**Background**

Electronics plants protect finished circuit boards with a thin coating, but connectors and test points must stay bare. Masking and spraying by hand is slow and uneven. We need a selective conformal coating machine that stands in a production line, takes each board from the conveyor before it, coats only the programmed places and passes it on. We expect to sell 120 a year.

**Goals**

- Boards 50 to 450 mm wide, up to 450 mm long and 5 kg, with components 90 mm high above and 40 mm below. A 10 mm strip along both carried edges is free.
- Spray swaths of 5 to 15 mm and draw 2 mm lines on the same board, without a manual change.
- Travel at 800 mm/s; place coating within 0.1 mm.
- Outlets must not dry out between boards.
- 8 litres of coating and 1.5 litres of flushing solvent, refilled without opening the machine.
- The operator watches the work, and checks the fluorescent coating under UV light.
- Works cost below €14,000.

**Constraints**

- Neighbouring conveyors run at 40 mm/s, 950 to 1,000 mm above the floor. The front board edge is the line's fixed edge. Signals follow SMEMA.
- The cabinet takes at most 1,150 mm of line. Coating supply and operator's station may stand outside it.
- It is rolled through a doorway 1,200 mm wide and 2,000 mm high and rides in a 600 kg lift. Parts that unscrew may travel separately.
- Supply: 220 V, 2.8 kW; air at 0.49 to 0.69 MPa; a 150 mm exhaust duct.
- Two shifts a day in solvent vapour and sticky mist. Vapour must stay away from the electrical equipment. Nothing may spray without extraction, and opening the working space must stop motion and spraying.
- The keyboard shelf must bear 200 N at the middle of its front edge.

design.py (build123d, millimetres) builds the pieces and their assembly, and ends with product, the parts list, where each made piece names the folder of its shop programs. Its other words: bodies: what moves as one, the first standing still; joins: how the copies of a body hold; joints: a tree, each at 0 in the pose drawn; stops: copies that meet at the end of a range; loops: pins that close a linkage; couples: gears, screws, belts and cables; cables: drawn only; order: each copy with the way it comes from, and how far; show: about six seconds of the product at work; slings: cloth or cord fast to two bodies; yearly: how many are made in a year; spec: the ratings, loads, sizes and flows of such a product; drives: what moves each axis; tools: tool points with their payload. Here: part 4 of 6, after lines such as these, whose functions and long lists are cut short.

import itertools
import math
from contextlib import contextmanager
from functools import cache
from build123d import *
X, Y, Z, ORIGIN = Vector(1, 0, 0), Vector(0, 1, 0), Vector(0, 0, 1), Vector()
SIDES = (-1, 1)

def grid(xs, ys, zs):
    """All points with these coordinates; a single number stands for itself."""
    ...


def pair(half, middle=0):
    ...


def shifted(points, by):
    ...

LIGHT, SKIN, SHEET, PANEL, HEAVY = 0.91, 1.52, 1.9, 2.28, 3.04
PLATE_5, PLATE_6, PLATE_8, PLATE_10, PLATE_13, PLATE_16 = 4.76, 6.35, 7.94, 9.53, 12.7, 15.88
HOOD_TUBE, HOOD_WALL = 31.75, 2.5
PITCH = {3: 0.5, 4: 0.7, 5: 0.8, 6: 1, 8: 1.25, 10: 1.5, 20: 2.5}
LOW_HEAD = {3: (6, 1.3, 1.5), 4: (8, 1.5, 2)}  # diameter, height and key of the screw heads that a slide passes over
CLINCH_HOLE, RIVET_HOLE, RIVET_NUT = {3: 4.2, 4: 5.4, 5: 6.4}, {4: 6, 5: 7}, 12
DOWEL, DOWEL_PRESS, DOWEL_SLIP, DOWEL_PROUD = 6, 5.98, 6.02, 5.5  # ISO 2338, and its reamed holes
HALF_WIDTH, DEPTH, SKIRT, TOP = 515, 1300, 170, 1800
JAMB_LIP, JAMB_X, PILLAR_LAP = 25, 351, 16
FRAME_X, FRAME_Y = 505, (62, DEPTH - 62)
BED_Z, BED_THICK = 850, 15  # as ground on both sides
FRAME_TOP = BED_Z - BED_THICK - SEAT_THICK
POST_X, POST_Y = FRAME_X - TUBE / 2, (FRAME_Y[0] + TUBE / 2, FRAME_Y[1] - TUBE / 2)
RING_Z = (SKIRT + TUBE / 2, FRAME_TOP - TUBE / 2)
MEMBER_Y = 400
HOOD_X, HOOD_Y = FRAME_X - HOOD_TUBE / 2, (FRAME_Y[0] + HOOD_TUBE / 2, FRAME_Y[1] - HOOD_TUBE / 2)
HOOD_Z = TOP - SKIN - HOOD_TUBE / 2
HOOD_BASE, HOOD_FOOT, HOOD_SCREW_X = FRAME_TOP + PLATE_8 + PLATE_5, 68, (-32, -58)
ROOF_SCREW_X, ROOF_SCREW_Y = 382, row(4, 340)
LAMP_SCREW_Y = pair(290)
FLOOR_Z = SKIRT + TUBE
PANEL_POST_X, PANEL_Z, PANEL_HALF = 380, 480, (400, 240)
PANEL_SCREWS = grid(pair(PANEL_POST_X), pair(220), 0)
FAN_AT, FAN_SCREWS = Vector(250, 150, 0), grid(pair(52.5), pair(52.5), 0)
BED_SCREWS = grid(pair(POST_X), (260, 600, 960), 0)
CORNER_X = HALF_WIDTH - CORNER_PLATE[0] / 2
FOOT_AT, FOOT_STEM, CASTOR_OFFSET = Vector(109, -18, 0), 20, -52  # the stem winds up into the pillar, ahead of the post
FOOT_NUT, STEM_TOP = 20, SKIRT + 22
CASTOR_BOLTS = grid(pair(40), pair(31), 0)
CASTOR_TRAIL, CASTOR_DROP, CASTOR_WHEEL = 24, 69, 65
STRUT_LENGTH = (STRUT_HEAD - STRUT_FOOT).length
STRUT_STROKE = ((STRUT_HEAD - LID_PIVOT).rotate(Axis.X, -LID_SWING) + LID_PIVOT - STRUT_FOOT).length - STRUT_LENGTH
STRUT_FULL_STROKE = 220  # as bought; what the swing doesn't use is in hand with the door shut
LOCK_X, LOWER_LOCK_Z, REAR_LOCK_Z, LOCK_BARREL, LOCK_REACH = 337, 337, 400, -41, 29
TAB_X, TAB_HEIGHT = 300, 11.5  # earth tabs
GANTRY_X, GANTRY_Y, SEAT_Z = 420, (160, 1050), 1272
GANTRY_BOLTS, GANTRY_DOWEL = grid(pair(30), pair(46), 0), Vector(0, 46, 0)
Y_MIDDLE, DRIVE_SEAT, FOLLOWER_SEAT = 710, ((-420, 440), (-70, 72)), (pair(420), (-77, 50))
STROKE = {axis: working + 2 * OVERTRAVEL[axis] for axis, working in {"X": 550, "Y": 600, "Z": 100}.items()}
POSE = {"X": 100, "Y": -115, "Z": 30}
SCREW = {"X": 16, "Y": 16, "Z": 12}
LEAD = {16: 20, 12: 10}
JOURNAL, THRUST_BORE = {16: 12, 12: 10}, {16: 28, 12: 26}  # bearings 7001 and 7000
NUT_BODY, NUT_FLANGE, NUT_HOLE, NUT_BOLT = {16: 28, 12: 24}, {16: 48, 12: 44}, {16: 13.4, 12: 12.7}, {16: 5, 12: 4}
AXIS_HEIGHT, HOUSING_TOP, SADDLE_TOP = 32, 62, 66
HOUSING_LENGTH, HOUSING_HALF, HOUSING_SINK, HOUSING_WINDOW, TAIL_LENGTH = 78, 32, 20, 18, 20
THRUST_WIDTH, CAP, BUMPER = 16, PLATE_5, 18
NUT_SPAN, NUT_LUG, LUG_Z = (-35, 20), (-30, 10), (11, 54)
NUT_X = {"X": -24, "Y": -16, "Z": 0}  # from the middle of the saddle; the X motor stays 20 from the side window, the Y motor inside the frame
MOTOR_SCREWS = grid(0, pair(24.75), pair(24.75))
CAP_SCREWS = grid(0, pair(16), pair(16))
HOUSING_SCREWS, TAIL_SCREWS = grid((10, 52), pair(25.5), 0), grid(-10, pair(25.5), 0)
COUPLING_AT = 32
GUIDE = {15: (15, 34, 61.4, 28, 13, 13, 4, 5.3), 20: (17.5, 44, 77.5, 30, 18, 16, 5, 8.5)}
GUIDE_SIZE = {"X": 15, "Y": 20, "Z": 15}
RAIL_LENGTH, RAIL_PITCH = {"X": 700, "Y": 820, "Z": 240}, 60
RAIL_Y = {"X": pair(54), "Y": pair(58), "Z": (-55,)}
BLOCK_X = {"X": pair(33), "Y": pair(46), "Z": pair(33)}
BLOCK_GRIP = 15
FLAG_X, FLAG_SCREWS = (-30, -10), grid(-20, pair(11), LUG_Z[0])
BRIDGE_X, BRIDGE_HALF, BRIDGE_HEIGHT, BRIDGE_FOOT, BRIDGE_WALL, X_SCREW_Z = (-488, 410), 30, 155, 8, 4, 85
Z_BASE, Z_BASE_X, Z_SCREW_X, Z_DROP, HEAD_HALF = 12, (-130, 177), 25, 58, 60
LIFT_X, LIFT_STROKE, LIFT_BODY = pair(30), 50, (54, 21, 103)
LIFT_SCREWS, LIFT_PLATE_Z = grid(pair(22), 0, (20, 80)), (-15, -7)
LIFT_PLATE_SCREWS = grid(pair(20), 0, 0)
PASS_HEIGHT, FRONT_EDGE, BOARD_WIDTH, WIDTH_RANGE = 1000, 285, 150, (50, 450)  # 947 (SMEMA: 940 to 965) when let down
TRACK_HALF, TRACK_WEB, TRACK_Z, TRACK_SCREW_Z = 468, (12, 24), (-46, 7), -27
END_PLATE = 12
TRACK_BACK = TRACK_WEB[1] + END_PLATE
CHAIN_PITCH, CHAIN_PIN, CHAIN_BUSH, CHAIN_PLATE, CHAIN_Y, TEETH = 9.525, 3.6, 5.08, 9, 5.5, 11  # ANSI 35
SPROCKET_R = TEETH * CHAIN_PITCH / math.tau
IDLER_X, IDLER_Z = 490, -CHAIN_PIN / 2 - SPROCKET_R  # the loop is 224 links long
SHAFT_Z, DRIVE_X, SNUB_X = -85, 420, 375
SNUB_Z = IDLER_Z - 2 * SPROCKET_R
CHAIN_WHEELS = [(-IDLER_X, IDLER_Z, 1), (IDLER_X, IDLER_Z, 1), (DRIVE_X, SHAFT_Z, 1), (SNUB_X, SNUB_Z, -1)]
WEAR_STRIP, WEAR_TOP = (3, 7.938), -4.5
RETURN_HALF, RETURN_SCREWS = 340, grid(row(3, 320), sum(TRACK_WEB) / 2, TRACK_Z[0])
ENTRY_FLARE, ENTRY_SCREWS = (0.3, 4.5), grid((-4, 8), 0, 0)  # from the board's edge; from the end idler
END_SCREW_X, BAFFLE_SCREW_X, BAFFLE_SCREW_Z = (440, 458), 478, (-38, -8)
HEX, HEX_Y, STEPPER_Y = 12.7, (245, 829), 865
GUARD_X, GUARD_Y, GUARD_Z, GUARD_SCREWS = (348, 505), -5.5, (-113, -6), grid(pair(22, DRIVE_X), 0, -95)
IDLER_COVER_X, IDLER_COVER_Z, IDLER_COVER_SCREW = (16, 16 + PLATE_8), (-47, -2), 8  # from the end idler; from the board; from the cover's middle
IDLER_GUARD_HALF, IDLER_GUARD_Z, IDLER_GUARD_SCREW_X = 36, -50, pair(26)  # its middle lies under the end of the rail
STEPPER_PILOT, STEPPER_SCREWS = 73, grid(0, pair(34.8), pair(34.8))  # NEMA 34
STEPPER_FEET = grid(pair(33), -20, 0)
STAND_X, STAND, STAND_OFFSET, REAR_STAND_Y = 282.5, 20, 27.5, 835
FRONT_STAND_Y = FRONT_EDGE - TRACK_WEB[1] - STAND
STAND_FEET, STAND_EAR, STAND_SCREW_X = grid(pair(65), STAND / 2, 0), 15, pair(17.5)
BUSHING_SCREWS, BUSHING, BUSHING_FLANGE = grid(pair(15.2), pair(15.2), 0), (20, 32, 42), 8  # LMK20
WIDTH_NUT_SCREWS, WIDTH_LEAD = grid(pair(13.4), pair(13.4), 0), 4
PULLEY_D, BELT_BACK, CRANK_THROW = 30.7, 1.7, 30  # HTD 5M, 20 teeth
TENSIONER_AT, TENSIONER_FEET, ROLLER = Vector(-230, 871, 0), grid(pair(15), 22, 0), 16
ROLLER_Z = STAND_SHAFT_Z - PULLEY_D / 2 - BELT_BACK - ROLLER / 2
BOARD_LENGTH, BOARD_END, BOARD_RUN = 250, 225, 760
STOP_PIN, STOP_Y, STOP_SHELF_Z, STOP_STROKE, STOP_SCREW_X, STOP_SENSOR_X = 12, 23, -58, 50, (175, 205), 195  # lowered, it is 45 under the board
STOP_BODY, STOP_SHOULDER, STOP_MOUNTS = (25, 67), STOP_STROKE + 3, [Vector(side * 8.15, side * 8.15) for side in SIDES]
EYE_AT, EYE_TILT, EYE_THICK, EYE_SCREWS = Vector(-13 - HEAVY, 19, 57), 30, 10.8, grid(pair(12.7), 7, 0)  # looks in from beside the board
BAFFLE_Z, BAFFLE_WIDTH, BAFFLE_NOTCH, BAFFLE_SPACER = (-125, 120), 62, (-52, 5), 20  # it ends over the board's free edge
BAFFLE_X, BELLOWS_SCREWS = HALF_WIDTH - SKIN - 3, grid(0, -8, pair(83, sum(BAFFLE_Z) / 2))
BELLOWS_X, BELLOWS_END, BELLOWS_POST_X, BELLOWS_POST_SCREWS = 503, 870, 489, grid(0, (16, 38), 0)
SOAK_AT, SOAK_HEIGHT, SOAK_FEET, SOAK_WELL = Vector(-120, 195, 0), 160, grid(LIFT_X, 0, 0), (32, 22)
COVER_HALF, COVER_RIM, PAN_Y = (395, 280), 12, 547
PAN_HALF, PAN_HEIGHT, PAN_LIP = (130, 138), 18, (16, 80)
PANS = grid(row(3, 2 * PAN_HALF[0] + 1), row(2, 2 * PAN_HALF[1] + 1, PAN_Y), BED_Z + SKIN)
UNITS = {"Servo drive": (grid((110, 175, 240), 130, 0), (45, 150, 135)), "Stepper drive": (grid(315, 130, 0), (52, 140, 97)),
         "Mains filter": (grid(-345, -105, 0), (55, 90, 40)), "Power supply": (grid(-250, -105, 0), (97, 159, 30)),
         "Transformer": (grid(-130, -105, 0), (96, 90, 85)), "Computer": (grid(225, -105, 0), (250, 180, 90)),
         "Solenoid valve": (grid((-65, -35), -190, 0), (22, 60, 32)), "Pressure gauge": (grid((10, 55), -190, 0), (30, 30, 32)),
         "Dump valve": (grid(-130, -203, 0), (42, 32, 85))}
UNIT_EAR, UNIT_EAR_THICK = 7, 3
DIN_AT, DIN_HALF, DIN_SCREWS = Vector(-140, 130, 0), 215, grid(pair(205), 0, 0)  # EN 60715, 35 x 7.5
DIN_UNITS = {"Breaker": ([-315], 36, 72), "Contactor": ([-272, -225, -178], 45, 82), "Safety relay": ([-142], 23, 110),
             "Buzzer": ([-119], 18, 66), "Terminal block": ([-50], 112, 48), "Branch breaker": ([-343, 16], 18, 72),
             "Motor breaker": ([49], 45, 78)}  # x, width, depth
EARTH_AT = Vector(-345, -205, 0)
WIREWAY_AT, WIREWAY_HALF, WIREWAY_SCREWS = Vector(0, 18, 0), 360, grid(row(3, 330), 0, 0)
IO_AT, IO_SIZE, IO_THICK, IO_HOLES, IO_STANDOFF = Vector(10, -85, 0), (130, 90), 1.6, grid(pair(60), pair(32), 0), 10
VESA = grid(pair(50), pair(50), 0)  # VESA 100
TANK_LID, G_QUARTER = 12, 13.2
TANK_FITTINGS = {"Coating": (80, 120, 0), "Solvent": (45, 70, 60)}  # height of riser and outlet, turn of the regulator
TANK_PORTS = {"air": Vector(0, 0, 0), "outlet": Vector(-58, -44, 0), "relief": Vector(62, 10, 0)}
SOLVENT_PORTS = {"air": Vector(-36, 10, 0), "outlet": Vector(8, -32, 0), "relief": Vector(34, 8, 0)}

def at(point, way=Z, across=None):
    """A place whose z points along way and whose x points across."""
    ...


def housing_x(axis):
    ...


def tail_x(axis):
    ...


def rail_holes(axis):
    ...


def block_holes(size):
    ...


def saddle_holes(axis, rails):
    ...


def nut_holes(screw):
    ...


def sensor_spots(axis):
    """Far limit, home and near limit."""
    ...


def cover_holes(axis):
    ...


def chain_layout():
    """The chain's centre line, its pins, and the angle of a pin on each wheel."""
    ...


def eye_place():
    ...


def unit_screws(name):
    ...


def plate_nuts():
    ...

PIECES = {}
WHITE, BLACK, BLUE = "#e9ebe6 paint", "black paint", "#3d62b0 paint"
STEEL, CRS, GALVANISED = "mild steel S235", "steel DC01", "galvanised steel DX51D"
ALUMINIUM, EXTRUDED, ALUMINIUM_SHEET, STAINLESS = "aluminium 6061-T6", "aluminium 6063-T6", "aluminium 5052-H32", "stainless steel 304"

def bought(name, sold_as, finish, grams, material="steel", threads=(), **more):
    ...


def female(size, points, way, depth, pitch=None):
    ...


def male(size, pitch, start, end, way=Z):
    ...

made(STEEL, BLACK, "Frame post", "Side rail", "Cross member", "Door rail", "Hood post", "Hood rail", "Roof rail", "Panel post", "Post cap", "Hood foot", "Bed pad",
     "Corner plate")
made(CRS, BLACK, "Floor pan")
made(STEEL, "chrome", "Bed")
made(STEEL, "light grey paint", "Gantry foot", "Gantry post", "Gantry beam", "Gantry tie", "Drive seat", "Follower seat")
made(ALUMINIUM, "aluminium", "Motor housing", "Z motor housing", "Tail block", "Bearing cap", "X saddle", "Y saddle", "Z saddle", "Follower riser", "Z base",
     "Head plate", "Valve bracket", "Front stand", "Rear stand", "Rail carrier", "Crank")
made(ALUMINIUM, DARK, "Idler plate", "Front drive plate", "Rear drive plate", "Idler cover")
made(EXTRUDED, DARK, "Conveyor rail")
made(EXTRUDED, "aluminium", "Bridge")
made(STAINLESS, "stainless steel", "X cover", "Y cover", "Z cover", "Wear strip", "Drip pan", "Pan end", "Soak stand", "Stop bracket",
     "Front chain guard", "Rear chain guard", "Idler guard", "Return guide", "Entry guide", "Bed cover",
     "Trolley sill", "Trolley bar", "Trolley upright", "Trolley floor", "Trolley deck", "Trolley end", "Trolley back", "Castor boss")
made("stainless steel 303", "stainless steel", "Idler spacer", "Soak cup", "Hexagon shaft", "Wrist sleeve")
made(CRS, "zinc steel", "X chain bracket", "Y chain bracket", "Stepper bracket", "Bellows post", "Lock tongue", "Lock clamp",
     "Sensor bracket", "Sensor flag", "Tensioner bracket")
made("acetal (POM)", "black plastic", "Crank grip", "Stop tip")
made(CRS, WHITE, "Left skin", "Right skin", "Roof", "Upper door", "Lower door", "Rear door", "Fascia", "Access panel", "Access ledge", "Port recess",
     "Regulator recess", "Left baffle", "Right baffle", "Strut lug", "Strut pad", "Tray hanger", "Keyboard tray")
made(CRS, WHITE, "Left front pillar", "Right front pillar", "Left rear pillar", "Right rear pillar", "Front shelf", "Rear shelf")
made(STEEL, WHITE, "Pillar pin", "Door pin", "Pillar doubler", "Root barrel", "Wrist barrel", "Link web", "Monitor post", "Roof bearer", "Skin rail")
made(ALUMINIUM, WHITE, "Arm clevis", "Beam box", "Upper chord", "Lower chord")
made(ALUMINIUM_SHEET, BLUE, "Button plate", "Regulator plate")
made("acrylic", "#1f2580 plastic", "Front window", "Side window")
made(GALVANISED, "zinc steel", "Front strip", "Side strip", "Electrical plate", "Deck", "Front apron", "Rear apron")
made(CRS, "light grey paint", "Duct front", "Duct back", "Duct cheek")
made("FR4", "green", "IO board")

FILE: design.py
bought("Levelling foot", "levelling foot M20 x 125 with rubber pad", "chrome", 900, threads=male(FOOT_STEM, PITCH[FOOT_STEM], 90, STEM_TOP))
bought("Foot pad", "levelling foot M20 x 125 with rubber pad", "#c9793a plastic", 80, "rubber")
bought("Foot nut", "high nut ISO 4033 M20, plain for welding", BLACK, 70, STEEL, female(FOOT_STEM, [ORIGIN], -Z, FOOT_NUT))
for size in RIVET_HOLE:
    bought(f"Rivet nut M{size}", f"knurled blind rivet nut M{size}, flush head", "zinc steel", size / 4, threads=female(size, [Z * -RIVET_NUT], -Z, RIVET_NUT / 2))
bought("Castor", "swivel castor 65 mm, 200 kg", BLACK, 450)
bought("Castor wheel", "swivel castor 65 mm, 200 kg", "black plastic", 150, "PA6")
for axis, motor, grams in (("X", "400 W 1.27 N m", 1100), ("Y", "400 W 1.27 N m", 1100), ("Z", "200 W 0.64 N m with 24 V brake", 1150)):
    size, guide = SCREW[axis], GUIDE_SIZE[axis]
    guideway, screw_set = f"linear guideway HGH{guide}CA, rail {RAIL_LENGTH[axis]}", f"ball screw {size} x {LEAD[size]} C5, stroke {STROKE[axis]}, with nut"
    bought(f"{axis} rail", guideway, "steel", round(RAIL_LENGTH[axis] * {15: 1.45, 20: 2.21}[guide]))
    bought(f"{axis} block", guideway, "steel", {15: 180, 20: 300}[guide], threads=female(GUIDE[guide][6], shifted(block_holes(guide), Z * GUIDE[guide][3]), Z, 6))
    bought(f"{axis} ball screw", screw_set, "steel", round((STROKE[axis] + 130) * size ** 2 * 0.0057), threads=male(JOURNAL[size], 1, housing_x(axis) + 14, housing_x(axis) + 30, X))
    bought(f"{axis} ball nut", screw_set, "steel", {16: 230, 12: 170}[size])
    bought(f"{axis} motor", f"AC servo motor 220 V {motor}, 17-bit encoder", BLACK, grams, "aluminium")
    bought(f"{axis} rotor", f"AC servo motor 220 V {motor}, 17-bit encoder", "steel", 300)
for size, number in ((16, 7001), (12, 7000)):
    bought(f"Inner rings {number}", f"angular contact bearing pair {number} DF, sealed", "steel", 14)
    bought(f"Outer rings {number}", f"angular contact bearing pair {number} DF, sealed", "steel", 28)
    bought(f"Bearing nut M{JOURNAL[size]}", f"bearing lock nut M{JOURNAL[size]}x1", "blackened steel", 14, threads=female(JOURNAL[size], [ORIGIN], -Z, 13, 1))
bought("Coupling", "disc coupling 32 x 32 with clamp hubs, bores 10 and 14", "aluminium", 60, "aluminium")
bought("Hexagon coupling", "disc coupling 32 x 32 with clamp hubs, bores 1/2 inch hexagon and 14", "aluminium", 60, "aluminium")
bought("Bumper", f"urethane bumper ring 28 x 18 x {BUMPER}, 90 Shore A", "#d8a020 plastic", 8, "polyurethane")
bought("Limit sensor", "inductive sensor GX-F12, 24 V", "black plastic", 15, "PBT")
for size, length, grams in ((3, 12, 0.8), (4, 8, 1.2)):
    bought(f"Low head screw M{size}x{length}", f"ultra-low head socket screw M{size}x{length}, head {LOW_HEAD[size][1]} high, with thread lock", "blackened steel", grams,
           threads=male(size, PITCH[size], 0, -length))
bought("X drag chain", "drag chain 16 x 60, R75, 19 links, two dividers", "black plastic", 260, "PA6")
bought("Y drag chain", "drag chain 16 x 75, R100, 32 links, two dividers", "black plastic", 480, "PA6")
bought("Lift cylinder", "twin-rod air cylinder TN16 x 50 with pilot check flow controls and reed switches", "aluminium", 260, "aluminium")
bought("Lift rods", "twin-rod air cylinder TN16 x 50 with pilot check flow controls and reed switches", "chrome", 110, threads=female(4, shifted(LIFT_PLATE_SCREWS, Z * LIFT_PLATE_Z[0]), -Z, 8))
for kind, sold_as in (("Spray", "fine atomising coating valve, 5 to 15 mm, shut by a spring"), ("Needle", "needle coating valve, 0.8 mm, shut by a spring")):
    bought(f"{kind} valve", sold_as, "stainless steel", 170, STAINLESS)
    bought(f"{kind} actuator", sold_as, "#b3121f paint", 70, "aluminium")
bought("Solenoid manifold", "manifold of four 5/2 solenoid valves 24 V 1 W", "light grey plastic", 320, "aluminium")
bought("Fluid tee", "stainless fluid distributor with three compression fittings", "stainless steel", 120, STAINLESS)
for name in ("Front chain", "Rear chain"):
    bought(name, f"stainless chain ANSI 35 with 5 mm extended pins, {name.split()[0].lower()} hand", "stainless steel", 800, STAINLESS)
bought("Idler sprocket", "idler sprocket 35-11 with ball bearing", "stainless steel", 30)
bought("Idler race", "idler sprocket 35-11 with ball bearing", "steel", 3)
bought("Drive sprocket", "sprocket 35-11 with 1/2 inch hexagon bore, hub turned to order", "stainless steel", 80)
bought("Circlip", "circlip DIN 471, 20 x 1.2", "blackened steel", 1.3, "spring steel", flexible=True)
bought("Tail clip", "circlip DIN 471, 10 x 1", "blackened steel", 0.4, "spring steel", flexible=True)
bought("Stepper motor", "stepper motor NEMA 34, 48 V 5 A, 3 N m", BLACK, 1900)
bought("Stepper rotor", "stepper motor NEMA 34, 48 V 5 A, 3 N m", "steel", 400)
bought("Guide shaft", "hardened chromed shaft 20 g6", "chrome", 1510)

bought("Ball bushing", "flanged linear ball bearing LMK20UU", "steel", 150)
bought("Stop collar", "shaft collar DIN 705 A20", "blackened steel", 50, threads=female(6, grid(16, 0, 7), X, 6))
bought("Width screw", "lead screw Tr16 x 4 with bronze flange nut", "steel", 800)
bought("Width nut", "lead screw Tr16 x 4 with bronze flange nut", "brass", 190, "bronze")
bought("Width pulley", "timing pulley HTD 5M, 20 teeth", "aluminium", 35, "aluminium", female(4, grid(10.5, 0, 18.5), X, 5.5))
bought("Shoulder screw", "shoulder screw ISO 7379, 8 x 40, M6", "blackened steel", 22, threads=male(6, 1, 0, -11))
bought("Width belt", "timing belt HTD 1230-5M-9", "black rubber", 45, "rubber")
bought("Belt roller", "stud roller 16 x 11, M6", "steel", 19, threads=male(6, 1, -3, -16))
bought("Baffle spacer", "spacer sleeve 10 x 4.3 x 20", "aluminium", 3.5, "aluminium")
bought("End sensor", "diffuse photoelectric sensor 31 x 20 x 11, 24 V", "grey plastic", 12, "PBT")
bought("Stop cylinder", "compact air cylinder SDA12 x 50", "aluminium", 85, "aluminium", female(5, STOP_MOUNTS, Z, 12))
bought("Stop rod", "compact air cylinder SDA12 x 50", "chrome", 18, threads=male(5, PITCH[5], STOP_SHOULDER, STOP_SHOULDER + 10))
bought("Board sensor", "diffuse photoelectric sensor M12, 24 V", "chrome", 25, "brass", male(12, 1, 0, 12))
bought("Bellows", "pleated cloth way cover 245 high, 75 to 500 long", "black fabric", 120, "fabric")
bought("Workpiece", "circuit board to be coated", "green plastic", 180, "FR4", prop=True)
bought("Handle post", "tubular handle, 248 centres", "#e06a3c plastic", 45, "PA6", female(6, [ORIGIN], -Z, 16))
bought("Handle bar", "tubular handle, 248 centres", BLACK, 110, "aluminium")
bought("Roof leaf", "butt hinge 60 x 52", "stainless steel", 55)
bought("Door leaf", "butt hinge 60 x 52", "stainless steel", 50)
bought("Hinge arm", "concealed weld-on cabinet hinge", "steel", 110, STEEL)
bought("Hinge fork", "concealed weld-on cabinet hinge", "steel", 25, STEEL)
bought("Lock case", "flush cabinet lock with detent, 116 x 30", "chrome", 150, "zinc", female(4, grid(0, pair(15, 15), -17), -Z, 10))
bought("Lock barrel", "flush cabinet lock with detent, 116 x 30", "chrome", 40, "zinc", female(4, grid(0, 0, -LOCK_REACH - 2.8), -Z, 12))
GAS_STRUT = f"gas strut 8/18, stroke {STRUT_FULL_STROKE}, {round(STRUT_LENGTH + STRUT_STROKE)} extended, 100 N"
bought("Strut tube", GAS_STRUT, BLACK, 190)
bought("Strut rod", GAS_STRUT, "chrome", 130)
for colour, shade in (("Red", "#c8403c"), ("Green", "#4cc080"), ("Yellow", "#d2bb30"), ("White", "#dcdcd4")):
    bought(f"{colour} button", f"lit push button 22 mm 24 V, {colour.lower()}", "stainless steel", 30, threads=male(22, 1, 0, -16))
    bought(f"{colour} cap", f"lit push button 22 mm 24 V, {colour.lower()}", f"{shade} plastic", 1, "PC")
bought("Selector", "selector switch 22 mm 24 V", "stainless steel", 30, threads=male(22, 1, 0, -16))
bought("Selector knob", "selector switch 22 mm 24 V", "black plastic", 5, "PA6")
bought("Legend ring", "legend ring 62 mm", "#1c2260 plastic", 3, "ABS")
bought("Stop button", "emergency stop button 22 mm, two NC contacts", "#d8403a plastic", 50, "PA6", male(22, 1, 0, -16))
bought("Stop guard", "guard for emergency stop", "#eda550 plastic", 25, "PA6")
bought("Isolator front", "isolator handle 64 x 64, padlockable", "#d98a2b plastic", 30, "PA6", male(22, 1, 0, -12))
bought("Isolator knob", "isolator handle 64 x 64, padlockable", "#b5261e plastic", 25, "PA6")
bought("Isolator contacts", "isolator switch body 230 V 25 A, two poles", "black plastic", 120, "PA6", female(22, [ORIGIN], -Z, 13, 1))
bought("Regulator", "precision air regulator IR1010, 0.01 to 0.4 MPa", "light grey plastic", 140, "aluminium", male(28, 1, 0, 11))
bought("Bulkhead union", "stainless bulkhead tube union M12", "stainless steel", 20, STAINLESS, male(12, 1, 0, -14))
bought("SMEMA socket", "flanged CPC receptacle, shell 17, 14 ways, for the SMEMA link", "black plastic", 18, "PA6")
bought("Mains gland", "cable gland M20", "black plastic", 12, "PA6", male(20, 1.5, 0, -14))
bought("Roof gland", "cable gland M16", "black plastic", 8, "PA6", male(16, 1.5, 0, -14))
PANEL_NUTS = {12: (1, 17), 16: (1.5, 20), 20: (1.5, 25), 22: (1, 25), 28: (1, 33)}  # pitch, across flats
for size, (pitch, _) in PANEL_NUTS.items():
    bought(f"Panel nut M{size}", f"panel nut M{size}x{pitch}", "chrome", size // 3, "brass", female(size, [ORIGIN], -Z, 4, pitch))
bought("Grommet", "rubber grommet 22", "light grey rubber", 2, "rubber")
bought("Deck grommet", "oval rubber grommet 90 x 26", "black rubber", 6, "rubber")
bought("Air filter", "filter regulator G1/4 with gauge and pressure switch", "#22242c plastic", 320, "aluminium")
bought("Door switch", "coded safety door sensor 24 V, two contacts, sure to 8 mm", "yellow plastic", 30, "PBT")
bought("Door target", "coded target for the safety door sensor", "yellow plastic", 12, "PBT")
bought("Door buffer", "rubber buffer 20 x 10 with moulded-in washer", "black rubber", 4, "rubber")
for name, grams in (("Duct seal", 25), ("Apron seal", 16), ("Side seal", 27)):
    bought(name, f"self-adhesive closed-cell foam tape 16 x 12, cut for the {name.lower()}", "black rubber", grams, "foam")
bought("Filter pad", "overspray filter pad 240 x 200 on a frame of magnet strip", "light grey fabric", 40, "felt")
bought("Filter magnet", "overspray filter pad 240 x 200 on a frame of magnet strip", "black rubber", 60, "ferrite magnet")
bought("Airflow switch", "differential pressure airflow switch 24 V 2 A with pitot probe", "grey plastic", 150, "PC")
bought("Earth tab", "weld-on earth tab 6.3 mm", "steel", 1, STEEL)
bought("Stainless earth tab", "stainless weld-on earth tab 6.3 mm", "stainless steel", 1, STAINLESS)
BLOWER = "centrifugal exhaust blower with motor, 220 V 370 W, 12 m3/min"
bought("Blower scroll", BLOWER, "#b9b98f paint", 4000, "aluminium")
bought("Blower motor", BLOWER, "#1e201e paint", 5200, "aluminium")
bought("Blower impeller", BLOWER, "aluminium", 2600, "aluminium")
bought("Servo drive", "AC servo drive 220 V 400 W, 8.5 A peak", "dark grey plastic", 900, "aluminium")
bought("Stepper drive", "stepper drive 48 V AC 5 A", BLACK, 600, "aluminium")
bought("Mains filter", "mains filter 250 V 16 A with shrouded terminals", "zinc steel", 350)
bought("Power supply", "power supply 24 V 150 W with shrouded terminals", "aluminium", 480, "aluminium")
bought("Transformer", "transformer 220 V to 48 V, 250 VA, with shrouded terminals, output fuse and thermal fuse", "dark grey paint", 3600)
bought("Computer", "industrial PC 24 V 60 W with four-axis motion card", "dark grey paint", 3200, "aluminium")
bought("Solenoid valve", "5/2 solenoid valve 24 V 1 W with external pilot", "light grey plastic", 90, "aluminium")
bought("Dump valve", "3/2 solenoid dump valve G1/4, 24 V 2 W, normally closed, with silencer", "light grey plastic", 210, "aluminium")
bought("Pressure gauge", "digital pressure gauge 24 V with 1 to 5 V output", "black plastic", 40, "PBT")
bought("DIN rail", "DIN rail 35 x 7.5", "zinc steel", 130)
bought("Breaker", "earth-leakage circuit breaker 230 V C16 30 mA", "white plastic", 200, "PA6")
bought("Branch breaker", "circuit breaker 230 V D4, one pole and neutral", "white plastic", 120, "PA6")
bought("Motor breaker", "overload circuit breaker 230 V, 2.5 to 4 A", "grey plastic", 260, "PA6")
bought("Contactor", "contactor 230 V 12 A, coil 24 V", "grey plastic", 330, "PA6")
bought("Safety relay", "dual-channel safety relay 24 V, two instant and two delayed safety contacts, 0.5 s", "yellow plastic", 180, "PA6")
bought("Buzzer", "rail buzzer 24 V", "white plastic", 60, "PA6")
bought("Terminal block", "terminal block, 10 ways, 24 A", "grey plastic", 150, "PA6")
bought("Earth lug", "ring terminal M5 for the earth wire", "brass", 2, "copper")
bought("Toothed washer", "toothed lock washer DIN 6797 A5.3", "zinc steel", 0.25)
bought("Wireway", "slotted wireway 30 x 45", "grey plastic", 190, "PVC")
bought("Bay fan", "fan 120 mm 24 V 4 W with guard", "black plastic", 170, "PBT")
bought("White lamp", "LED bar 24 V 8 W", "white plastic", 200, "PC")
bought("UV lamp", "UV LED bar 365 nm 24 V 8 W", "#7a66c8 plastic", 200, "PC")
bought("Monitor", "monitor 21.5 inch 220 V 25 W", "#2a2b2a plastic", 2200, "ABS", female(4, VESA, -Z, 10))
bought("Screen", "monitor 21.5 inch 220 V 25 W", "#b9bbab plastic", 700, "glass")
bought("Keyboard", "USB keyboard", "#242424 plastic", 450, "ABS")
bought("Mouse", "USB mouse", "#242424 plastic", 85, "ABS")
bought("Trolley castor", "stem castor M8, 58 mm", "zinc steel", 90, threads=male(8, 1.25, 0, 11))
bought("Trolley wheel", "stem castor M8, 58 mm", "white plastic", 45, "PA6")
for kind, litres, ports, grams in (("Coating", 10, TANK_PORTS, 5200), ("Solvent", 2, SOLVENT_PORTS, 1900)):
    vessel = f"stainless pressure tank {litres} L, 0.7 MPa, with FKM lid seal"
    bought(f"{kind} tank", vessel, "chrome", grams, STAINLESS)
    bought(f"{kind} lid", vessel, "chrome", grams // 2, STAINLESS, female(G_QUARTER, shifted(ports.values(), Z * TANK_LID), Z, 14, 1.337))
    bought(f"{kind} swing bolt", vessel, "chrome", 130, STAINLESS)
    bought(f"{kind} riser", f"pipe nipple G1/4 for the {litres} L tank", "stainless steel", 40, STAINLESS,
           male(G_QUARTER, 1.337, 0, -10) + male(G_QUARTER, 1.337, TANK_FITTINGS[kind][0], TANK_FITTINGS[kind][0] + 10))
    bought(f"{kind} outlet", f"ball valve G1/4 with tube tee for the {litres} L tank", "brass", 130, "brass", male(G_QUARTER, 1.337, 0, -10))
bought("Line filter", "in-line coating filter for 6 mm hose, 1 MPa", "white plastic", 45, "PP")
bought("Hose clip", "stainless weld-on spring clip for 10 mm tube", "chrome", 3, STAINLESS, flexible=True)
bought("Tank regulator", "air regulator G1/4 with gauge", "#202024 plastic", 200, "aluminium", female(G_QUARTER, grid(0, 0, -20), -Z, 12, 1.337))
bought("Relief valve", "relief valve G1/4, 0.7 MPa", "stainless steel", 45, STAINLESS, male(G_QUARTER, 1.337, 0, -10))
bought("Relief cap", "relief valve G1/4, 0.7 MPa", "#d8403a plastic", 5, "PA6")
bought("Dowel 6x24", "hardened dowel pin ISO 8734 A, 6 m6 x 24", "steel", 5.3)  # the console's stops
PIECES |= {"Inner ring 6000": {"bought": "BEARING 6000"}, "Outer ring 6000": {"bought": "BEARING 6000"},
           "Inner ring 6804": {"bought": "BEARING 6804"}, "Outer ring 6804": {"bought": "BEARING 6804"},
           "Nut M4": {"bought": "ISO4032 M4"}, "Washer M4": {"bought": "ISO7089 M4"}, "Friction washer": {"bought": "NYLON M8"}, "E clip": {"bought": "DIN6799 6"},
           "Nut M6": {"bought": "ISO7040 M6"}, "Clinch nut M3": {"bought": "CLINCH M3"}, "Clinch nut M4": {"bought": "CLINCH M4"}, "Clinch nut M5": {"bought": "CLINCH M5"},
           "Washer M6": {"bought": "ISO7089 M6"}, "Dowel 6x16": {"bought": "ISO2338 6x16"},
           "Stud M4": {"bought": "STUD M4x12", "finish": WHITE}, "Standoff M3": {"bought": f"STANDOFF M3x{IO_STANDOFF}"}}

# ======================================================================== Places, in the order of assembly
PLACES, BODIES, JOINS, STEPS = {}, {"frame": []}, [], [[]]
JOINTS, STOPS, COUPLES, LOOPS, DRIVES, SLINGS, TOOLS, TABS = [], [], [], [], [], [], [], {}
CAP_HEAD, BUTTON_HEAD, HEXAGON_HEAD, HEADLESS = ("Cap screw", "ISO4762"), ("Button screw", "ISO7380"), ("Hexagon bolt", "ISO4017"), ("Set screw", "ISO4026")
WORLD = Location()


def point(frame, local=ORIGIN):
    return (frame * Pos(local)).position


def heading(frame, local=Z):
    return Vector(*(round(v, 6) for v in point(frame, local) - frame.position))


def spots(frame, points, way=Z, across=None):
    return [frame * at(p, way, across) for p in points]


def place(piece, where, body="frame"):
    """Adds copies of a piece to a body, and gives their names."""
    known, new = PLACES.setdefault(piece, []), where if isinstance(where, list) else [where]
    names = [f"{piece}-{len(known) + k + 1}" for k in range(len(new))]
    known += new
    BODIES.setdefault(body, []).extend(names)
    return names


def step(names, way=Z, travel=100, **how):
    STEPS[-1].append({"put": names, **(how or {"from": way, "travel": travel})})


def join(kind, names, *others):
    JOINS.extend([a, b, kind] for a in names for b in others)


def fit(piece, where, way=Z, travel=100, body="frame", **joins):
    """Places copies and puts them in as one step; weld=[...], press=[...] and the like join each to those copies."""
    names = place(piece, where, body)
    step(names, way, travel)
    for kind, others in joins.items():
        join(kind, names, *others)
    return names


def fit_unit(parts, way=Z, travel=100):
    """Puts in the parts of one bought unit together: (piece, place) or (piece, place, body)."""
    names = [name for part in parts for name in place(*part)]
    step(names, way, travel)
    return names


def screws(head, size, length, frame, points, way=Z, body="frame", sunk=0):
    """Those on the slides, motors, blower, sprockets and console pivots go in with medium thread locker."""
    piece = f"{head[0]} M{size}x{length}"
    PIECES[piece] = {"bought": f"{head[1]} M{size}x{length}"}
    return fit(piece, spots(frame, points, way), heading(frame, way), length + sunk + 3, body)


def small(piece, frame, points, way=Z, body="frame", travel=15, **joins):
    """Nuts, washers and the like, which stand on a face and come on along its normal."""
    return fit(piece, spots(frame, points, way), heading(frame, way), travel, body, **joins)


def studs(frame, points, way, sheet, body="frame"):
    fit("Stud M4", spots(frame, points, way), -heading(frame, way), 15, body, press=sheet)


def dowels(frame, points, into, body="frame"):
    """Pressed into a face, to locate the next piece."""
    small("Dowel 6x16", frame, shifted(points, Z * (DOWEL_PROUD - 16)), Z, body, press=[into])


def rivet_nuts(size, points, way, tube):
    small(f"Rivet nut M{size}", WORLD, points, way, crimp=[tube])


def earth_tab(name, sheet, where, way, body="frame", piece="Earth tab"):
    """Stud welded, and masked when the piece is coated."""
    TABS[name] = (*fit(piece, at(where, way), way, 15, body, weld=[sheet]), body)


@contextmanager
def on_bench(name, way=Z, travel=100, **how):
    """What is fitted inside is built aside, and then put in as one."""
    STEPS.append([])
    yield
    steps = STEPS.pop()
    STEPS[-1].append({"group": name, "steps": steps})
    step([f"@{name}"], way, travel, **how)


def joint(kind, body, on, where, axis, span=None, **more):
    JOINTS.append({"name": body, "type": kind, "on": on, "moves": body, "at": where, "axis": axis, **({"range": span} if span else {}), **more})


def stop(name, value, *between):
    STOPS.append({"joint": name, "at": value, "between": between})


def drive(name, by, rated, peak, speed, brake=False):
    DRIVES.append({"joint": name, "by": by, "rated": rated, "peak": peak, "speed": speed, "brake": brake})


def build_hood(corners):
    with on_bench("hood"):  # MIG welded in a jig
        posts = fit("Hood post", [Pos(corner.position + Z * HOOD_BASE) for corner in corners])
        for post, corner in zip(posts, corners):
            fit("Hood foot", Pos(0, 0, HOOD_BASE - PLATE_5 / 2) * corner, -Z, 30, weld=[post])
        hood_rails = [fit("Hood rail", Pos(0, y, HOOD_Z) * Rot(0, 0, 180 * k), weld=posts[k::2])[0] for k, y in enumerate(HOOD_Y)]
        roof_rails = fit("Roof rail", [Pos(x, DEPTH / 2, HOOD_Z) * Rot(0, 0, 90) for x in pair(ROOF_SCREW_X)], weld=hood_rails)
        earth_tab("roof rail", roof_rails[0], Vector(HOOD_TUBE / 2 - ROOF_SCREW_X, 200, HOOD_Z), X)
        for k, (side, end) in enumerate(zip(SIDES, ("front", "rear"))):
            earth_tab(f"{end} lintel", hood_rails[k], Vector(side * TAB_X, FRAME_Y[k], HOOD_Z), Y * side)
        for k, side in enumerate(SIDES):  # set after painting
            rivet_nuts(5, grid(pair(JAMB_X), FRAME_Y[k], HOOD_Z), Y * side, hood_rails[k])
            for size, ys, way in ((5, ROOF_SCREW_Y, Z), (4, LAMP_SCREW_Y, -Z)):
                rivet_nuts(size, shifted(grid(side * ROOF_SCREW_X, ys, HOOD_Z), Y * DEPTH / 2 + way * HOOD_TUBE / 2), way, roof_rails[k])
    # feet and caps are masked from the paint, so that the joint earths the hood
    screws(CAP_HEAD, 6, 12, Pos(0, 0, HOOD_BASE), [point(corner, X * x) for corner in corners for x in HOOD_SCREW_X])


def build_frame():
    """The base is MIG welded in a jig and stress relieved; its pads, which stand highest, are milled in one plane before the hood is bolted on."""
    along = Rot(0, 0, 90)
    posts = fit("Frame post", [Pos(p) for p in grid(pair(POST_X), POST_Y, SKIRT)])
    rings = []
    for z in RING_Z:
        sides = [fit("Side rail", Pos(x, DEPTH / 2, z) * along, X * side, weld=posts[side + 1:side + 3])[0] for side, x in zip(SIDES, pair(POST_X))]
        ends = [fit("Door rail", Pos(0, y, z) * Rot(0, 0, 180 * k), Y * (2 * k - 1), weld=posts[k::2])[0] for k, y in enumerate(POST_Y)]
        member = fit("Cross member", Pos(0, MEMBER_Y, z), weld=sides)
        rings.append((sides, ends, member))
        if z == RING_Z[0]:
            floor = fit("Floor pan", Pos(0, DEPTH / 2, FLOOR_Z), Z, 700, weld=sides + ends)
    panel_posts = fit("Panel post", [Pos(p) for p in grid(pair(PANEL_POST_X), MEMBER_Y, FLOOR_Z + SKIN)], -Y, 500, weld=floor + member)
    corners = [at(Vector(side * CORNER_X, y, SKIRT - PLATE_16 / 2), Z * -side * end, X * side) for side in SIDES for end, y in zip(SIDES, FRAME_Y)]
    hood_corners = [at(p, heading(corner), heading(corner, X)) for p, corner in zip(grid(pair(HOOD_X), HOOD_Y, 0), corners)]
    for k, (post, corner) in enumerate(zip(posts, corners)):
        plate = fit("Corner plate", corner, -Z, 30, weld=[post, rings[0][1][k % 2]])
        fit("Foot nut", Pos(point(corner, FOOT_AT) + Z * PLATE_16 / 2), Z, 30, weld=plate)
        fit("Post cap", Pos(0, 0, FRAME_TOP + PLATE_8 / 2) * hood_corners[k], weld=[post, ends[k % 2]])
    for p in BED_SCREWS:
        fit("Bed pad", Pos(p + Z * FRAME_TOP), weld=[sides[p.X > 0]])
    for k, (side, hand, end) in enumerate(zip(SIDES, ("left", "right"), ("front", "rear"))):
        earth_tab(f"{hand} sill", rings[0][0][k], Vector(side * POST_X, 300, FLOOR_Z), Z)
        earth_tab(f"{end} sill", rings[0][1][k], Vector(side * TAB_X, FRAME_Y[k], RING_Z[0]), Y * side)
    earth_tab("underside", rings[0][0][0], Vector(-POST_X, 1100, SKIRT), -Z)
    for k, side in enumerate(SIDES):  # set after painting
        for z, (_, rails, _) in zip(RING_Z, rings):
            rivet_nuts(5, grid(pair(JAMB_X), FRAME_Y[k], z), Y * side, rails[k])
        rivet_nuts(5, grid(side * PANEL_POST_X, MEMBER_Y - HOOD_TUBE / 2, pair(PANEL_SCREWS[1].Y, PANEL_Z)), -Y, panel_posts[k])
    build_hood(hood_corners)
    fan = Pos(FAN_AT + Vector(0, DEPTH / 2, FLOOR_Z))
    small("Clinch nut M4", fan, FAN_SCREWS, -Z, press=floor)
    for k, corner in enumerate(corners):
        foot = Pos(point(corner, FOOT_AT) - Z * corner.position.Z)
        fit_unit([("Levelling foot", foot), ("Foot pad", foot)], -Z, 30)
        castor, wheel = Pos(point(corner, X * CASTOR_OFFSET) - Z * PLATE_16 / 2), f"castor wheel {k + 1}"
        axle = castor * Pos(-CASTOR_TRAIL, 0, -CASTOR_DROP)
        fit_unit([("Castor", castor), ("Castor wheel", axle, wheel)], -Z, 30)
        screws(HEXAGON_HEAD, 8, 16, castor, shifted(CASTOR_BOLTS, Z * -3), -Z)
        joint("hinge", wheel, "frame", axle.position, Y)  # the castor also swivels
    fit("Bay fan", fan * Pos(0, 0, SKIN))
    screws(CAP_HEAD, 4, 30, fan, shifted(FAN_SCREWS, Z * (SKIN + 25)))


PANEL_FACE = at(Vector(0, MEMBER_Y - HOOD_TUBE / 2 - PANEL, PANEL_Z), -Y)


def build_electrics():
    with on_bench("electrical plate", -Y, 500):
        plate = fit("Electrical plate", PANEL_FACE, -Y)
        board = PANEL_FACE * Pos(IO_AT + Z * (IO_STANDOFF - PANEL))
        fit("Standoff M3", spots(board, shifted(IO_HOLES, Z * -IO_STANDOFF)), Y, 15, press=plate)
        small("Clinch nut M4", PANEL_FACE, shifted(plate_nuts(), Z * -PANEL), -Z, press=plate)
        small("Clinch nut M5", PANEL_FACE, [EARTH_AT - Z * PANEL], -Z, press=plate)
        fit("DIN rail", PANEL_FACE * Pos(DIN_AT), -Y)
        screws(BUTTON_HEAD, 4, 6, PANEL_FACE, shifted(DIN_SCREWS, DIN_AT + Z))
        for name, (xs, *_) in DIN_UNITS.items():
            for x in xs:
                fit(name, PANEL_FACE * Pos(x, DIN_AT.Y), -Y, 130, snap=["DIN rail-1"])
        fit("Wireway", PANEL_FACE * Pos(WIREWAY_AT), -Y)
        screws(BUTTON_HEAD, 4, 8, PANEL_FACE, shifted(WIREWAY_SCREWS, WIREWAY_AT + Z * 2))
        fit("IO board", board, -Y)
        screws(BUTTON_HEAD, 3, 8, board, shifted(IO_HOLES, Z * IO_THICK))
        for name, (middles, _) in UNITS.items():
            fit(name, spots(PANEL_FACE, middles), -Y, 160)
            screws(BUTTON_HEAD, 4, 8, PANEL_FACE, [p + q + Z * UNIT_EAR_THICK for p in middles for q in unit_screws(name)])
        small("Earth lug", PANEL_FACE, [EARTH_AT])
        small("Toothed washer", PANEL_FACE, [EARTH_AT + Z])
        screws(BUTTON_HEAD, 5, 10, PANEL_FACE, [EARTH_AT + Z * 1.6])
    screws(BUTTON_HEAD, 5, 16, PANEL_FACE, PANEL_SCREWS)


def build_board_stop(front):
    under_shelf = front * Pos(0, STOP_Y, STOP_SHELF_Z - SHEET)
    pin = under_shelf * Pos(BOARD_END + STOP_PIN / 2, 0)
    with on_bench("board stop", -Z, 80):
        fit("Stop bracket", front)
        cylinder = fit_unit([("Stop cylinder", pin), ("Stop rod", pin, "board stop")], -Z, 70)
        screws(BUTTON_HEAD, 5, 10, pin, shifted(STOP_MOUNTS, Z * SHEET))
        fit("Stop tip", pin * Pos(0, 0, STOP_SHOULDER), Z, 20, "board stop")
        fit("Board sensor", under_shelf * Pos(STOP_SENSOR_X, 0), -Z, 30)
        small("Panel nut M12", under_shelf, grid(STOP_SENSOR_X, 0, SHEET), travel=30)
    screws(BUTTON_HEAD, 5, 10, front, grid(STOP_SCREW_X, -TRACK_WEB[1] - SHEET, TRACK_SCREW_Z), -Y)
    joint("slide", "board stop", "frame", pin.position, Z, [-STOP_STROKE, 0])
    drive("board stop", cylinder, 41, 58, 200)  # rod side, at 0.49 and 0.69 MPa
    for end in (-STOP_STROKE, 0):
        stop("board stop", end, *cylinder)


def build_track(side, edge, body):
    """One conveyor rail with its sprockets and chain; side is the way from the board's edge to the rail's back."""
    track, out, name = Pos(0, edge, PASS_HEIGHT), Y * side, {-1: "front", 1: "rear"}[side]
    shaft, handed = {-1: "conveyor", 1: "rear sprocket"}[side], track * Rot(0, 0, 90 - 90 * side)
    wheels = [track * Pos(x, side * CHAIN_Y, z) * Rot(0, -turn, 0) * Rot(90 - 90 * side, 0, 0) for (x, z, _), turn in zip(CHAIN_WHEELS, chain_layout()[2])]
    with on_bench(f"{name} track", Z, 160):
        rail = fit("Conveyor rail", handed, body=body)
        fit("Wear strip", track * Pos(0, side * CHAIN_Y, WEAR_TOP - WEAR_STRIP[1] / 2), X, 950, body, glue=rail)
        middle = side * (TRACK_WEB[1] + END_PLATE / 2)
        fit("Idler plate", track * Pos(-IDLER_X, middle) * Rot(0, 0, 180), out, 30, body)
        fit(f"{name.title()} drive plate", track * Pos(IDLER_X, middle), out, 30, body)
        screws(CAP_HEAD, 5, 20, track, grid([s * x for s in SIDES for x in END_SCREW_X], side * TRACK_BACK, TRACK_SCREW_Z), out, body)
        bearing = track * at(Vector(DRIVE_X, side * TRACK_BACK, SHAFT_Z), -out)
        _, inner = fit_unit([("Outer ring 6804", bearing, body), ("Inner ring 6804", bearing, shaft)], out, 20)
        sprocket = fit("Drive sprocket", wheels[2], -out, 50, shaft, press=[inner])
        small("Circlip", bearing, [ORIGIN], -Z, shaft, snap=sprocket)
        for k in (0, 1, 3):
            idler = f"{name} idler {min(k + 1, 3)}"
            fit("Idler spacer", wheels[k] * at(Y * 3.5, Y), -out, 40, body)
            _, wheel = fit_unit([("Idler race", wheels[k], body), ("Idler sprocket", wheels[k], idler)], -out, 30)
            snub = CHAIN_WHEELS[k][2] < 0
            screws(BUTTON_HEAD, 6, 45 if snub else 30, wheels[k], [Y * -3.5], -Y, body)
            if snub:  # slid along its slot until the chain is taut
                small("Washer M6", track, grid(SNUB_X, side * TRACK_BACK, SNUB_Z), out, body)
                small("Nut M6", track, grid(SNUB_X, side * (TRACK_BACK + 1.6), SNUB_Z), out, body)
            joint("hinge", idler, body, wheels[k].position, Y)
            COUPLES.append({"follows": idler, "drive": shaft, "between": [wheel, *sprocket], "belt": f"{name.title()} chain-1", "crossed": snub})
        step(place(f"{name.title()} chain", track * Pos(0, side * CHAIN_Y), body), in_place="threaded")
        fit("Return guide", handed, -Z, 30, body)
        screws(BUTTON_HEAD, 4, 8, handed, shifted(RETURN_SCREWS, Z * -SHEET), -Z, body)
        for end in SIDES:
            fit("Entry guide", track * at(Vector(end * IDLER_X, 0, HEAVY / 2), Z * end * side, X * end), Z, 30, body)
            screws(BUTTON_HEAD, 4, 10, track, [Vector(end * (IDLER_X + p.X), middle, HEAVY) for p in ENTRY_SCREWS], Z, body)
            cover = track * at(Vector(end * IDLER_X, 0, sum(IDLER_COVER_Z) / 2), Z * end * side, X * end)
            fit("Idler cover", cover, X * end, 30, body)
            screws(BUTTON_HEAD, 4, 12, cover, grid(IDLER_COVER_X[1] - 3, TRACK_BACK - END_PLATE / 2, pair(IDLER_COVER_SCREW)), X, body, 3)
        under = track * Pos(-TRACK_HALF, 0) * Rot(0, 0, 90 - 90 * side)
        fit("Idler guard", under, -Z, 60, body)
        screws(BUTTON_HEAD, 4, 8, under, grid(IDLER_GUARD_SCREW_X, TRACK_BACK - END_PLATE / 2, IDLER_GUARD_Z - SKIN), -Z, body)
        fit(f"{name.title()} chain guard", track, -Z, 120, body)
        screws(BUTTON_HEAD, 4, 8, track, shifted(GUARD_SCREWS, out * (TRACK_BACK + SKIN)), out, body)
        if side < 0:
            build_board_stop(track)
    joint("hinge", shaft, body, wheels[2].position, Y)
    return track

def build_conveyor():
    fit("Bed", Pos(0, 0, BED_Z), X, 1100)
    screws(CAP_HEAD, 8, 25, Pos(0, 0, BED_Z), BED_SCREWS)
    dowels(Pos(GANTRY_DOWEL), grid(-GANTRY_X, GANTRY_Y, BED_Z), "Bed-1")
    cover = fit("Bed cover", Pos(0, PAN_Y, BED_Z), glue=["Bed-1"])  # on a bead of solvent-proof sealant
    for k, middle in enumerate(PANS, 1):  # the middle one at the rear lifts out between the width slides; the others slide to its place
        with on_bench(f"drip pan {k}"):  # TIG welded tight
            pan = fit("Drip pan", Pos(middle), rests=cover)
            fit("Pan end", [at(middle + X * side * (PAN_HALF[0] - 0.5), Z, -X * side) for side in SIDES], weld=pan)
    shaft_z, carrier_y = PASS_HEIGHT + SHAFT_Z, FRONT_EDGE + BOARD_WIDTH + TRACK_WEB[1] + STAND
    travel = [width - BOARD_WIDTH for width in WIDTH_RANGE]
    for k, (x, screw_body) in enumerate(zip(pair(STAND_X), ("second width screw", "crank"))):
        screw_x, shaft_x = pair(STAND_OFFSET, x)
        with on_bench(f"width slide {k + 1}", Z, 150):
            carrier = Pos(x, carrier_y, shaft_z)
            fit("Rail carrier", carrier, body="width")
            nut, bushing = (carrier * at(X * dx, Y) for dx in pair(STAND_OFFSET))
            fit("Ball bushing", bushing, Y, 50, "width")
            screws(CAP_HEAD, 5, 20, bushing, shifted(BUSHING_SCREWS, Z * BUSHING_FLANGE), Z, "width")
            screw, _ = fit_unit([("Width screw", at(Vector(screw_x, FRONT_STAND_Y, shaft_z), Y, Z), screw_body), ("Width nut", nut, "width")], Y, 320)
            screws(CAP_HEAD, 5, 20, nut, shifted(WIDTH_NUT_SCREWS, Z * BUSHING_FLANGE), Z, "width")
            fit("Guide shaft", at(Vector(shaft_x, FRONT_STAND_Y, shaft_z), Y), Y, 320)
            collars = (carrier_y + travel[0] + BUSHING_FLANGE - BUSHING[2], carrier_y + travel[1] + BUSHING_FLANGE)
            for side, y, limit, piece, stand_y in zip(SIDES, collars, travel, ("Front stand", "Rear stand"), (FRONT_STAND_Y, REAR_STAND_Y)):
                collar = at(Vector(shaft_x, y, shaft_z), Y * side, Z)
                ends = fit("Stop collar", collar, Y * side, 150)
                screws(HEADLESS, 6, 6, collar, grid(16, 0, 7), X)
                if k:
                    stop("crank", -limit * 360 / WIDTH_LEAD, "Ball bushing-2", *ends)
                bearing = at(Vector(screw_x, stand_y + STAND * (side < 0), shaft_z), Y * side)
                _, inner = fit_unit([("Outer ring 6000", bearing), ("Inner ring 6000", bearing, screw_body)], Y * side, 60)
                join("press", [inner], screw)
                fit(piece, Pos(x, stand_y, BED_Z), Y * side, 60)
                screws(HEADLESS, 6, 12, WORLD, grid(shaft_x + BUSHING[0] / 2 + 12, stand_y + STAND / 2, shaft_z), X)
        screws(CAP_HEAD, 6, 25, WORLD, [p + q for p in grid(x, (FRONT_STAND_Y, REAR_STAND_Y), BED_Z + STAND_EAR) for q in STAND_FEET])
        pulley = at(Vector(screw_x, REAR_STAND_Y + STAND + 2, shaft_z), Y, Z)
        fit("Width pulley", pulley, Y, 40, screw_body)
        screws(HEADLESS, 4, 6, pulley, grid(10.5, 0, 18.5), X, screw_body)
    step(place("Width belt", at(Vector(-STAND_OFFSET, REAR_STAND_Y + STAND + 2, shaft_z), Y)), in_place="wound")
    tensioner = Pos(TENSIONER_AT + Z * BED_Z)
    with on_bench("tensioner", Y, 40):
        fit("Tensioner bracket", tensioner)
        small("Belt roller", tensioner, [Z * ROLLER_Z], -Y, travel=20)
        small("Nut M6", tensioner, grid(0, HEAVY, ROLLER_Z), Y)
    screws(CAP_HEAD, 6, 12, tensioner, shifted(TENSIONER_FEET, Z * HEAVY))
    crank = at(Vector(screw_x, FRONT_STAND_Y - 3, shaft_z), -Y, Z)
    fit("Crank", crank, -Y, 30, "crank")
    screws(HEADLESS, 4, 6, crank, grid(10.5, 0, 6), X, "crank")
    small("Crank grip", crank, grid(-CRANK_THROW, 0, 12), Z, "crank")  # it spins on its screw
    small("Shoulder screw", crank, grid(-CRANK_THROW, 0, 12), Z, "crank", 55)
    joint("hinge", "crank", "frame", crank.position, Y, sorted(-t * 360 / WIDTH_LEAD for t in travel),
          holds_by=["Width screw-2", "Width nut-2"], after={"board stop": -STOP_STROKE, "board": -BOARD_RUN})
    joint("hinge", "second width screw", "frame", Vector(-STAND_X - STAND_OFFSET, REAR_STAND_Y, shaft_z), Y)
    joint("slide", "width", "frame", bushing.position, Y, travel)
    COUPLES.append({"follows": "width", "drive": "crank", "ratio": -WIDTH_LEAD / 360, "between": ["Width nut-2", "Width screw-2"], "unit": True})
    COUPLES.append({"follows": "second width screw", "drive": "crank", "between": ["Width pulley-1", "Width pulley-2"], "belt": "Width belt-1"})

    stand_screws = [side * STAND_X + x for side in SIDES for x in STAND_SCREW_X]
    front = build_track(-1, FRONT_EDGE, "frame")
    screws(CAP_HEAD, 5, 30, front, grid(stand_screws, -TRACK_WEB[1] - STAND, TRACK_SCREW_Z), -Y)
    rear = build_track(1, FRONT_EDGE + BOARD_WIDTH, "width")
    screws(CAP_HEAD, 5, 30, rear, grid(stand_screws, TRACK_WEB[1] + STAND, TRACK_SCREW_Z), Y, "width")
    shaft = fit("Hexagon shaft", Pos(DRIVE_X, HEX_Y[0], shaft_z) * Rot(0, -chain_layout()[2][2], 0) * at(ORIGIN, Y), Y, 300, "conveyor")
    COUPLES.append({"follows": "rear sprocket", "drive": "conveyor", "ratio": 1, "between": ["Drive sprocket-2", *shaft]})
    bracket, motor = Pos(DRIVE_X, STEPPER_Y, BED_Z), at(Vector(DRIVE_X, STEPPER_Y, shaft_z), Z, Y)
    coupling = fit("Hexagon coupling", PLACES["Hexagon shaft"][0] * Pos(0, 0, HEX_Y[1] - HEX_Y[0] - 12), Y, 40, "conveyor", clamp=shaft)
    with on_bench("stepper bracket", Y, 60):
        angle = fit("Stepper bracket", bracket)
        small("Clinch nut M5", motor, shifted(STEPPER_SCREWS, X * -HEAVY), -X, press=angle)
    screws(CAP_HEAD, 6, 16, bracket, shifted(STEPPER_FEET, Z * HEAVY))
    stepper = fit_unit([("Stepper motor", motor), ("Stepper rotor", PLACES["Hexagon shaft"][0] * at(Z * (STEPPER_Y - HEX_Y[0]), Y, Z), "conveyor")], Y, 50)
    join("clamp", coupling, stepper[1])
    screws(CAP_HEAD, 5, 16, motor, shifted(STEPPER_SCREWS, X * 9), X)
    drive("conveyor", stepper, 2, 3, round(math.degrees(40 / SPROCKET_R)))

    for side, hand in zip(SIDES, ("Left", "Right")):
        eye = front * Pos(side * BAFFLE_SCREW_X, -TRACK_BACK)
        with on_bench(f"{hand.lower()} sensor", -Y, 50):
            angle = fit("Sensor bracket", eye)
            small("Clinch nut M3", eye * eye_place(), shifted(EYE_SCREWS, Z * -HEAVY), -Z, press=angle)
            fit("End sensor", eye * eye_place(), -X, 20)
            screws(BUTTON_HEAD, 3, 16, eye * eye_place(), shifted(EYE_SCREWS, Z * EYE_THICK))
        screws(BUTTON_HEAD, 4, 10, eye, grid(0, -HEAVY, BAFFLE_SCREW_Z), -Y)
        baffle = rear * Pos(side * BAFFLE_SCREW_X, TRACK_BACK + BAFFLE_SPACER)
        small("Baffle spacer", baffle, grid(0, -BAFFLE_SPACER, BAFFLE_SCREW_Z), Y, "width")
        face = baffle * Pos(side * (BAFFLE_X - BAFFLE_SCREW_X), 0)
        with on_bench(f"{hand.lower()} baffle", X * side, 60):
            shutter = fit(f"{hand} baffle", baffle, body="width")
            small("Clinch nut M3", face, shifted(BELLOWS_SCREWS, X * -side * SKIN), X * -side, "width", press=shutter)
        screws(CAP_HEAD, 4, 30, baffle, grid(0, SKIN, BAFFLE_SCREW_Z), Y, "width")
        foot = Pos(side * BELLOWS_POST_X, BELLOWS_END, BED_Z)
        post = fit("Bellows post", foot)
        screws(BUTTON_HEAD, 4, 10, foot, shifted(BELLOWS_POST_SCREWS, Z * HEAVY))
        SLINGS.append([*fit("Bellows", rear * Pos(side * BELLOWS_X, TRACK_BACK + BAFFLE_SPACER + SKIN), X * side, 40, "width", glue=post + shutter), "frame", "width"])
        screws(BUTTON_HEAD, 3, 6, face, shifted(BELLOWS_SCREWS, X * side), X * side, "width")
    soak = Pos(SOAK_AT + Z * BED_Z)
    holder = fit("Soak stand", soak)
    screws(BUTTON_HEAD, 4, 10, soak, shifted(SOAK_FEET, Z * SHEET))
    fit("Soak cup", spots(soak, grid(LIFT_X, 0, SOAK_HEIGHT)), Z, 30, rests=holder)
    fit("Workpiece", front * Pos(BOARD_END, 0), -X, BOARD_RUN, "board")
    joint("slide", "board", "frame", front.position, X, [-BOARD_RUN, BOARD_RUN], comes_out=True, after={"board stop": -STOP_STROKE})


def build_guides(axis, base, rails, fixed, moving):
    size = GUIDE_SIZE[axis]
    height, *_, screw, sunk = GUIDE[size]
    for y in rails:
        rail = base * Pos(0, y)
        _, *blocks = fit_unit([(f"{axis} rail", rail, fixed), (f"{axis} block", spots(rail * Pos(POSE[axis], 0), grid(BLOCK_X[axis], 0, 0)), moving)], heading(base), 40)
        for side in SIDES:  # the blocks are pushed to the other end meanwhile
            screws(CAP_HEAD, screw, 16, rail, [p + Z * (height - sunk) for p in rail_holes(axis) if p.X * side > 0], Z, fixed, sunk)
            STEPS[-1][-1]["aside"] = dict.fromkeys(blocks, heading(base, X) * (-side * STROKE[axis] / 2 - POSE[axis]))


def build_drive(axis, base, fixed):
    """A ball screw drive on the seat at base; the body that it moves has the axis's name."""
    size, guide, spindle = SCREW[axis], GUIDE[GUIDE_SIZE[axis]], f"{axis} screw"
    along, up, slide, middle = heading(base, X), heading(base), base * Pos(POSE[axis], 0), Pos(0, 0, AXIS_HEIGHT)
    head, tail, number = base * Pos(housing_x(axis), 0), base * Pos(tail_x(axis), 0), {16: 7001, 12: 7000}[size]
    lug = slide * Pos(NUT_X[axis], 0)
    build_guides(axis, base, RAIL_Y[axis], fixed, axis)
    small("Limit sensor", base, sensor_spots(axis), Z, fixed)
    small("Low head screw M3x12", base, shifted(sensor_spots(axis), Z * 7), Z, fixed)
    with on_bench(f"{axis} saddle", up, 70):
        fit(f"{axis} saddle", slide, up, body=axis)
        fit("Sensor flag", lug, -up, 15, axis)
        screws(BUTTON_HEAD, 4, 6, lug, shifted(FLAG_SCREWS, Z * -SHEET), -Z, axis)
        screw, nut = fit_unit([(f"{axis} ball screw", base * middle, spindle), (f"{axis} ball nut", lug * middle, axis)], along, STROKE[axis] + 150)
        screws(CAP_HEAD, NUT_BOLT[size], 20, lug * middle, shifted(nut_holes(size), X * NUT_SPAN[1]), X, axis)
    screws(CAP_HEAD, guide[6], 20, slide, shifted(saddle_holes(axis, RAIL_Y[axis]), Z * (guide[3] + BLOCK_GRIP)), Z, axis, SADDLE_TOP)
    with on_bench(f"{axis} motor end", along, 70):
        fit("Z motor housing" if axis == "Z" else "Motor housing", head, up, body=fixed)
        thrust = head * middle * at(ORIGIN, X)
        fit_unit([(f"Outer rings {number}", thrust, fixed), (f"Inner rings {number}", thrust, spindle)], -along, 25)
        cap = fit("Bearing cap", head * middle, -along, 20, fixed)
        screws(CAP_HEAD, 4, 12, head * middle, shifted(CAP_SCREWS, X * -CAP), -X, fixed)
        stop(axis, STROKE[axis] / 2 - POSE[axis], nut, *small("Bumper", head * middle, [X * -CAP], -X, fixed, glue=cap))
    screws(CAP_HEAD, 5, 50, head, shifted(HOUSING_SCREWS, Z * (HOUSING_TOP - HOUSING_SINK)), Z, fixed, HOUSING_TOP)
    small(f"Bearing nut M{JOURNAL[size]}", head * middle, [X * THRUST_WIDTH], X, spindle, 70)
    with on_bench(f"{axis} tail end", -along, 50):
        holder = fit("Tail block", tail, up, body=fixed)
        stop(axis, -STROKE[axis] / 2 - POSE[axis], nut, *small("Bumper", tail * middle, [ORIGIN], X, fixed, glue=holder))
    screws(CAP_HEAD, 5, 50, tail, shifted(TAIL_SCREWS, Z * (HOUSING_TOP - HOUSING_SINK)), Z, fixed, HOUSING_TOP)
    bearing = tail * middle * at(X * -TAIL_LENGTH, X)
    _, inner = fit_unit([("Outer ring 6000", bearing, fixed), ("Inner ring 6000", bearing, spindle)], -along, 20)
    join("press", [inner], screw)
    small("Tail clip", bearing, [ORIGIN], -Z, spindle, snap=[screw])
    coupling = small("Coupling", head * middle, [X * COUPLING_AT], X, spindle, 60, clamp=[screw])
    flange = head * middle * Pos(HOUSING_LENGTH, 0) * Rot(180 * (axis == "X"), 0, 0)
    motor = fit_unit([(f"{axis} motor", flange, fixed), (f"{axis} rotor", head * middle * Pos(HOUSING_LENGTH, 0), spindle)], along, 35)
    join("clamp", coupling, motor[1])
    screws(CAP_HEAD, 5, 16, flange, shifted(MOTOR_SCREWS, X * 7), X, fixed)
    fit(f"{axis} cover", base * Pos(0, 0, HOUSING_TOP), up, 20, fixed)
    small("Low head screw M4x8", base, shifted(cover_holes(axis), Z * (HOUSING_TOP + SKIN)), Z, fixed)
    joint("slide", axis, fixed, point(slide, Vector(0, RAIL_Y[axis][0], 10)), along, pair(STROKE[axis] / 2, -POSE[axis]))
    joint("hinge", spindle, fixed, point(head * middle), along)
    COUPLES.append({"follows": spindle, "drive": axis, "ratio": -360 / LEAD[size], "between": [screw, nut], "unit": True})
    drive(axis, motor, 355, 1070, 500 if axis == "Z" else 800, axis == "Z")  # 2 pi x torque x 0.9 / lead


BRIDGE = Pos(0, Y_MIDDLE + POSE["Y"], SEAT_Z + SADDLE_TOP)
Z_SEAT = BRIDGE * at(Vector(POSE["X"] - Z_SCREW_X, -BRIDGE_HALF - SADDLE_TOP - Z_BASE, X_SCREW_Z - Z_DROP), -Y, Z)
HEAD = Pos(point(Z_SEAT, Vector(POSE["Z"], -Z_SCREW_X, SADDLE_TOP)))
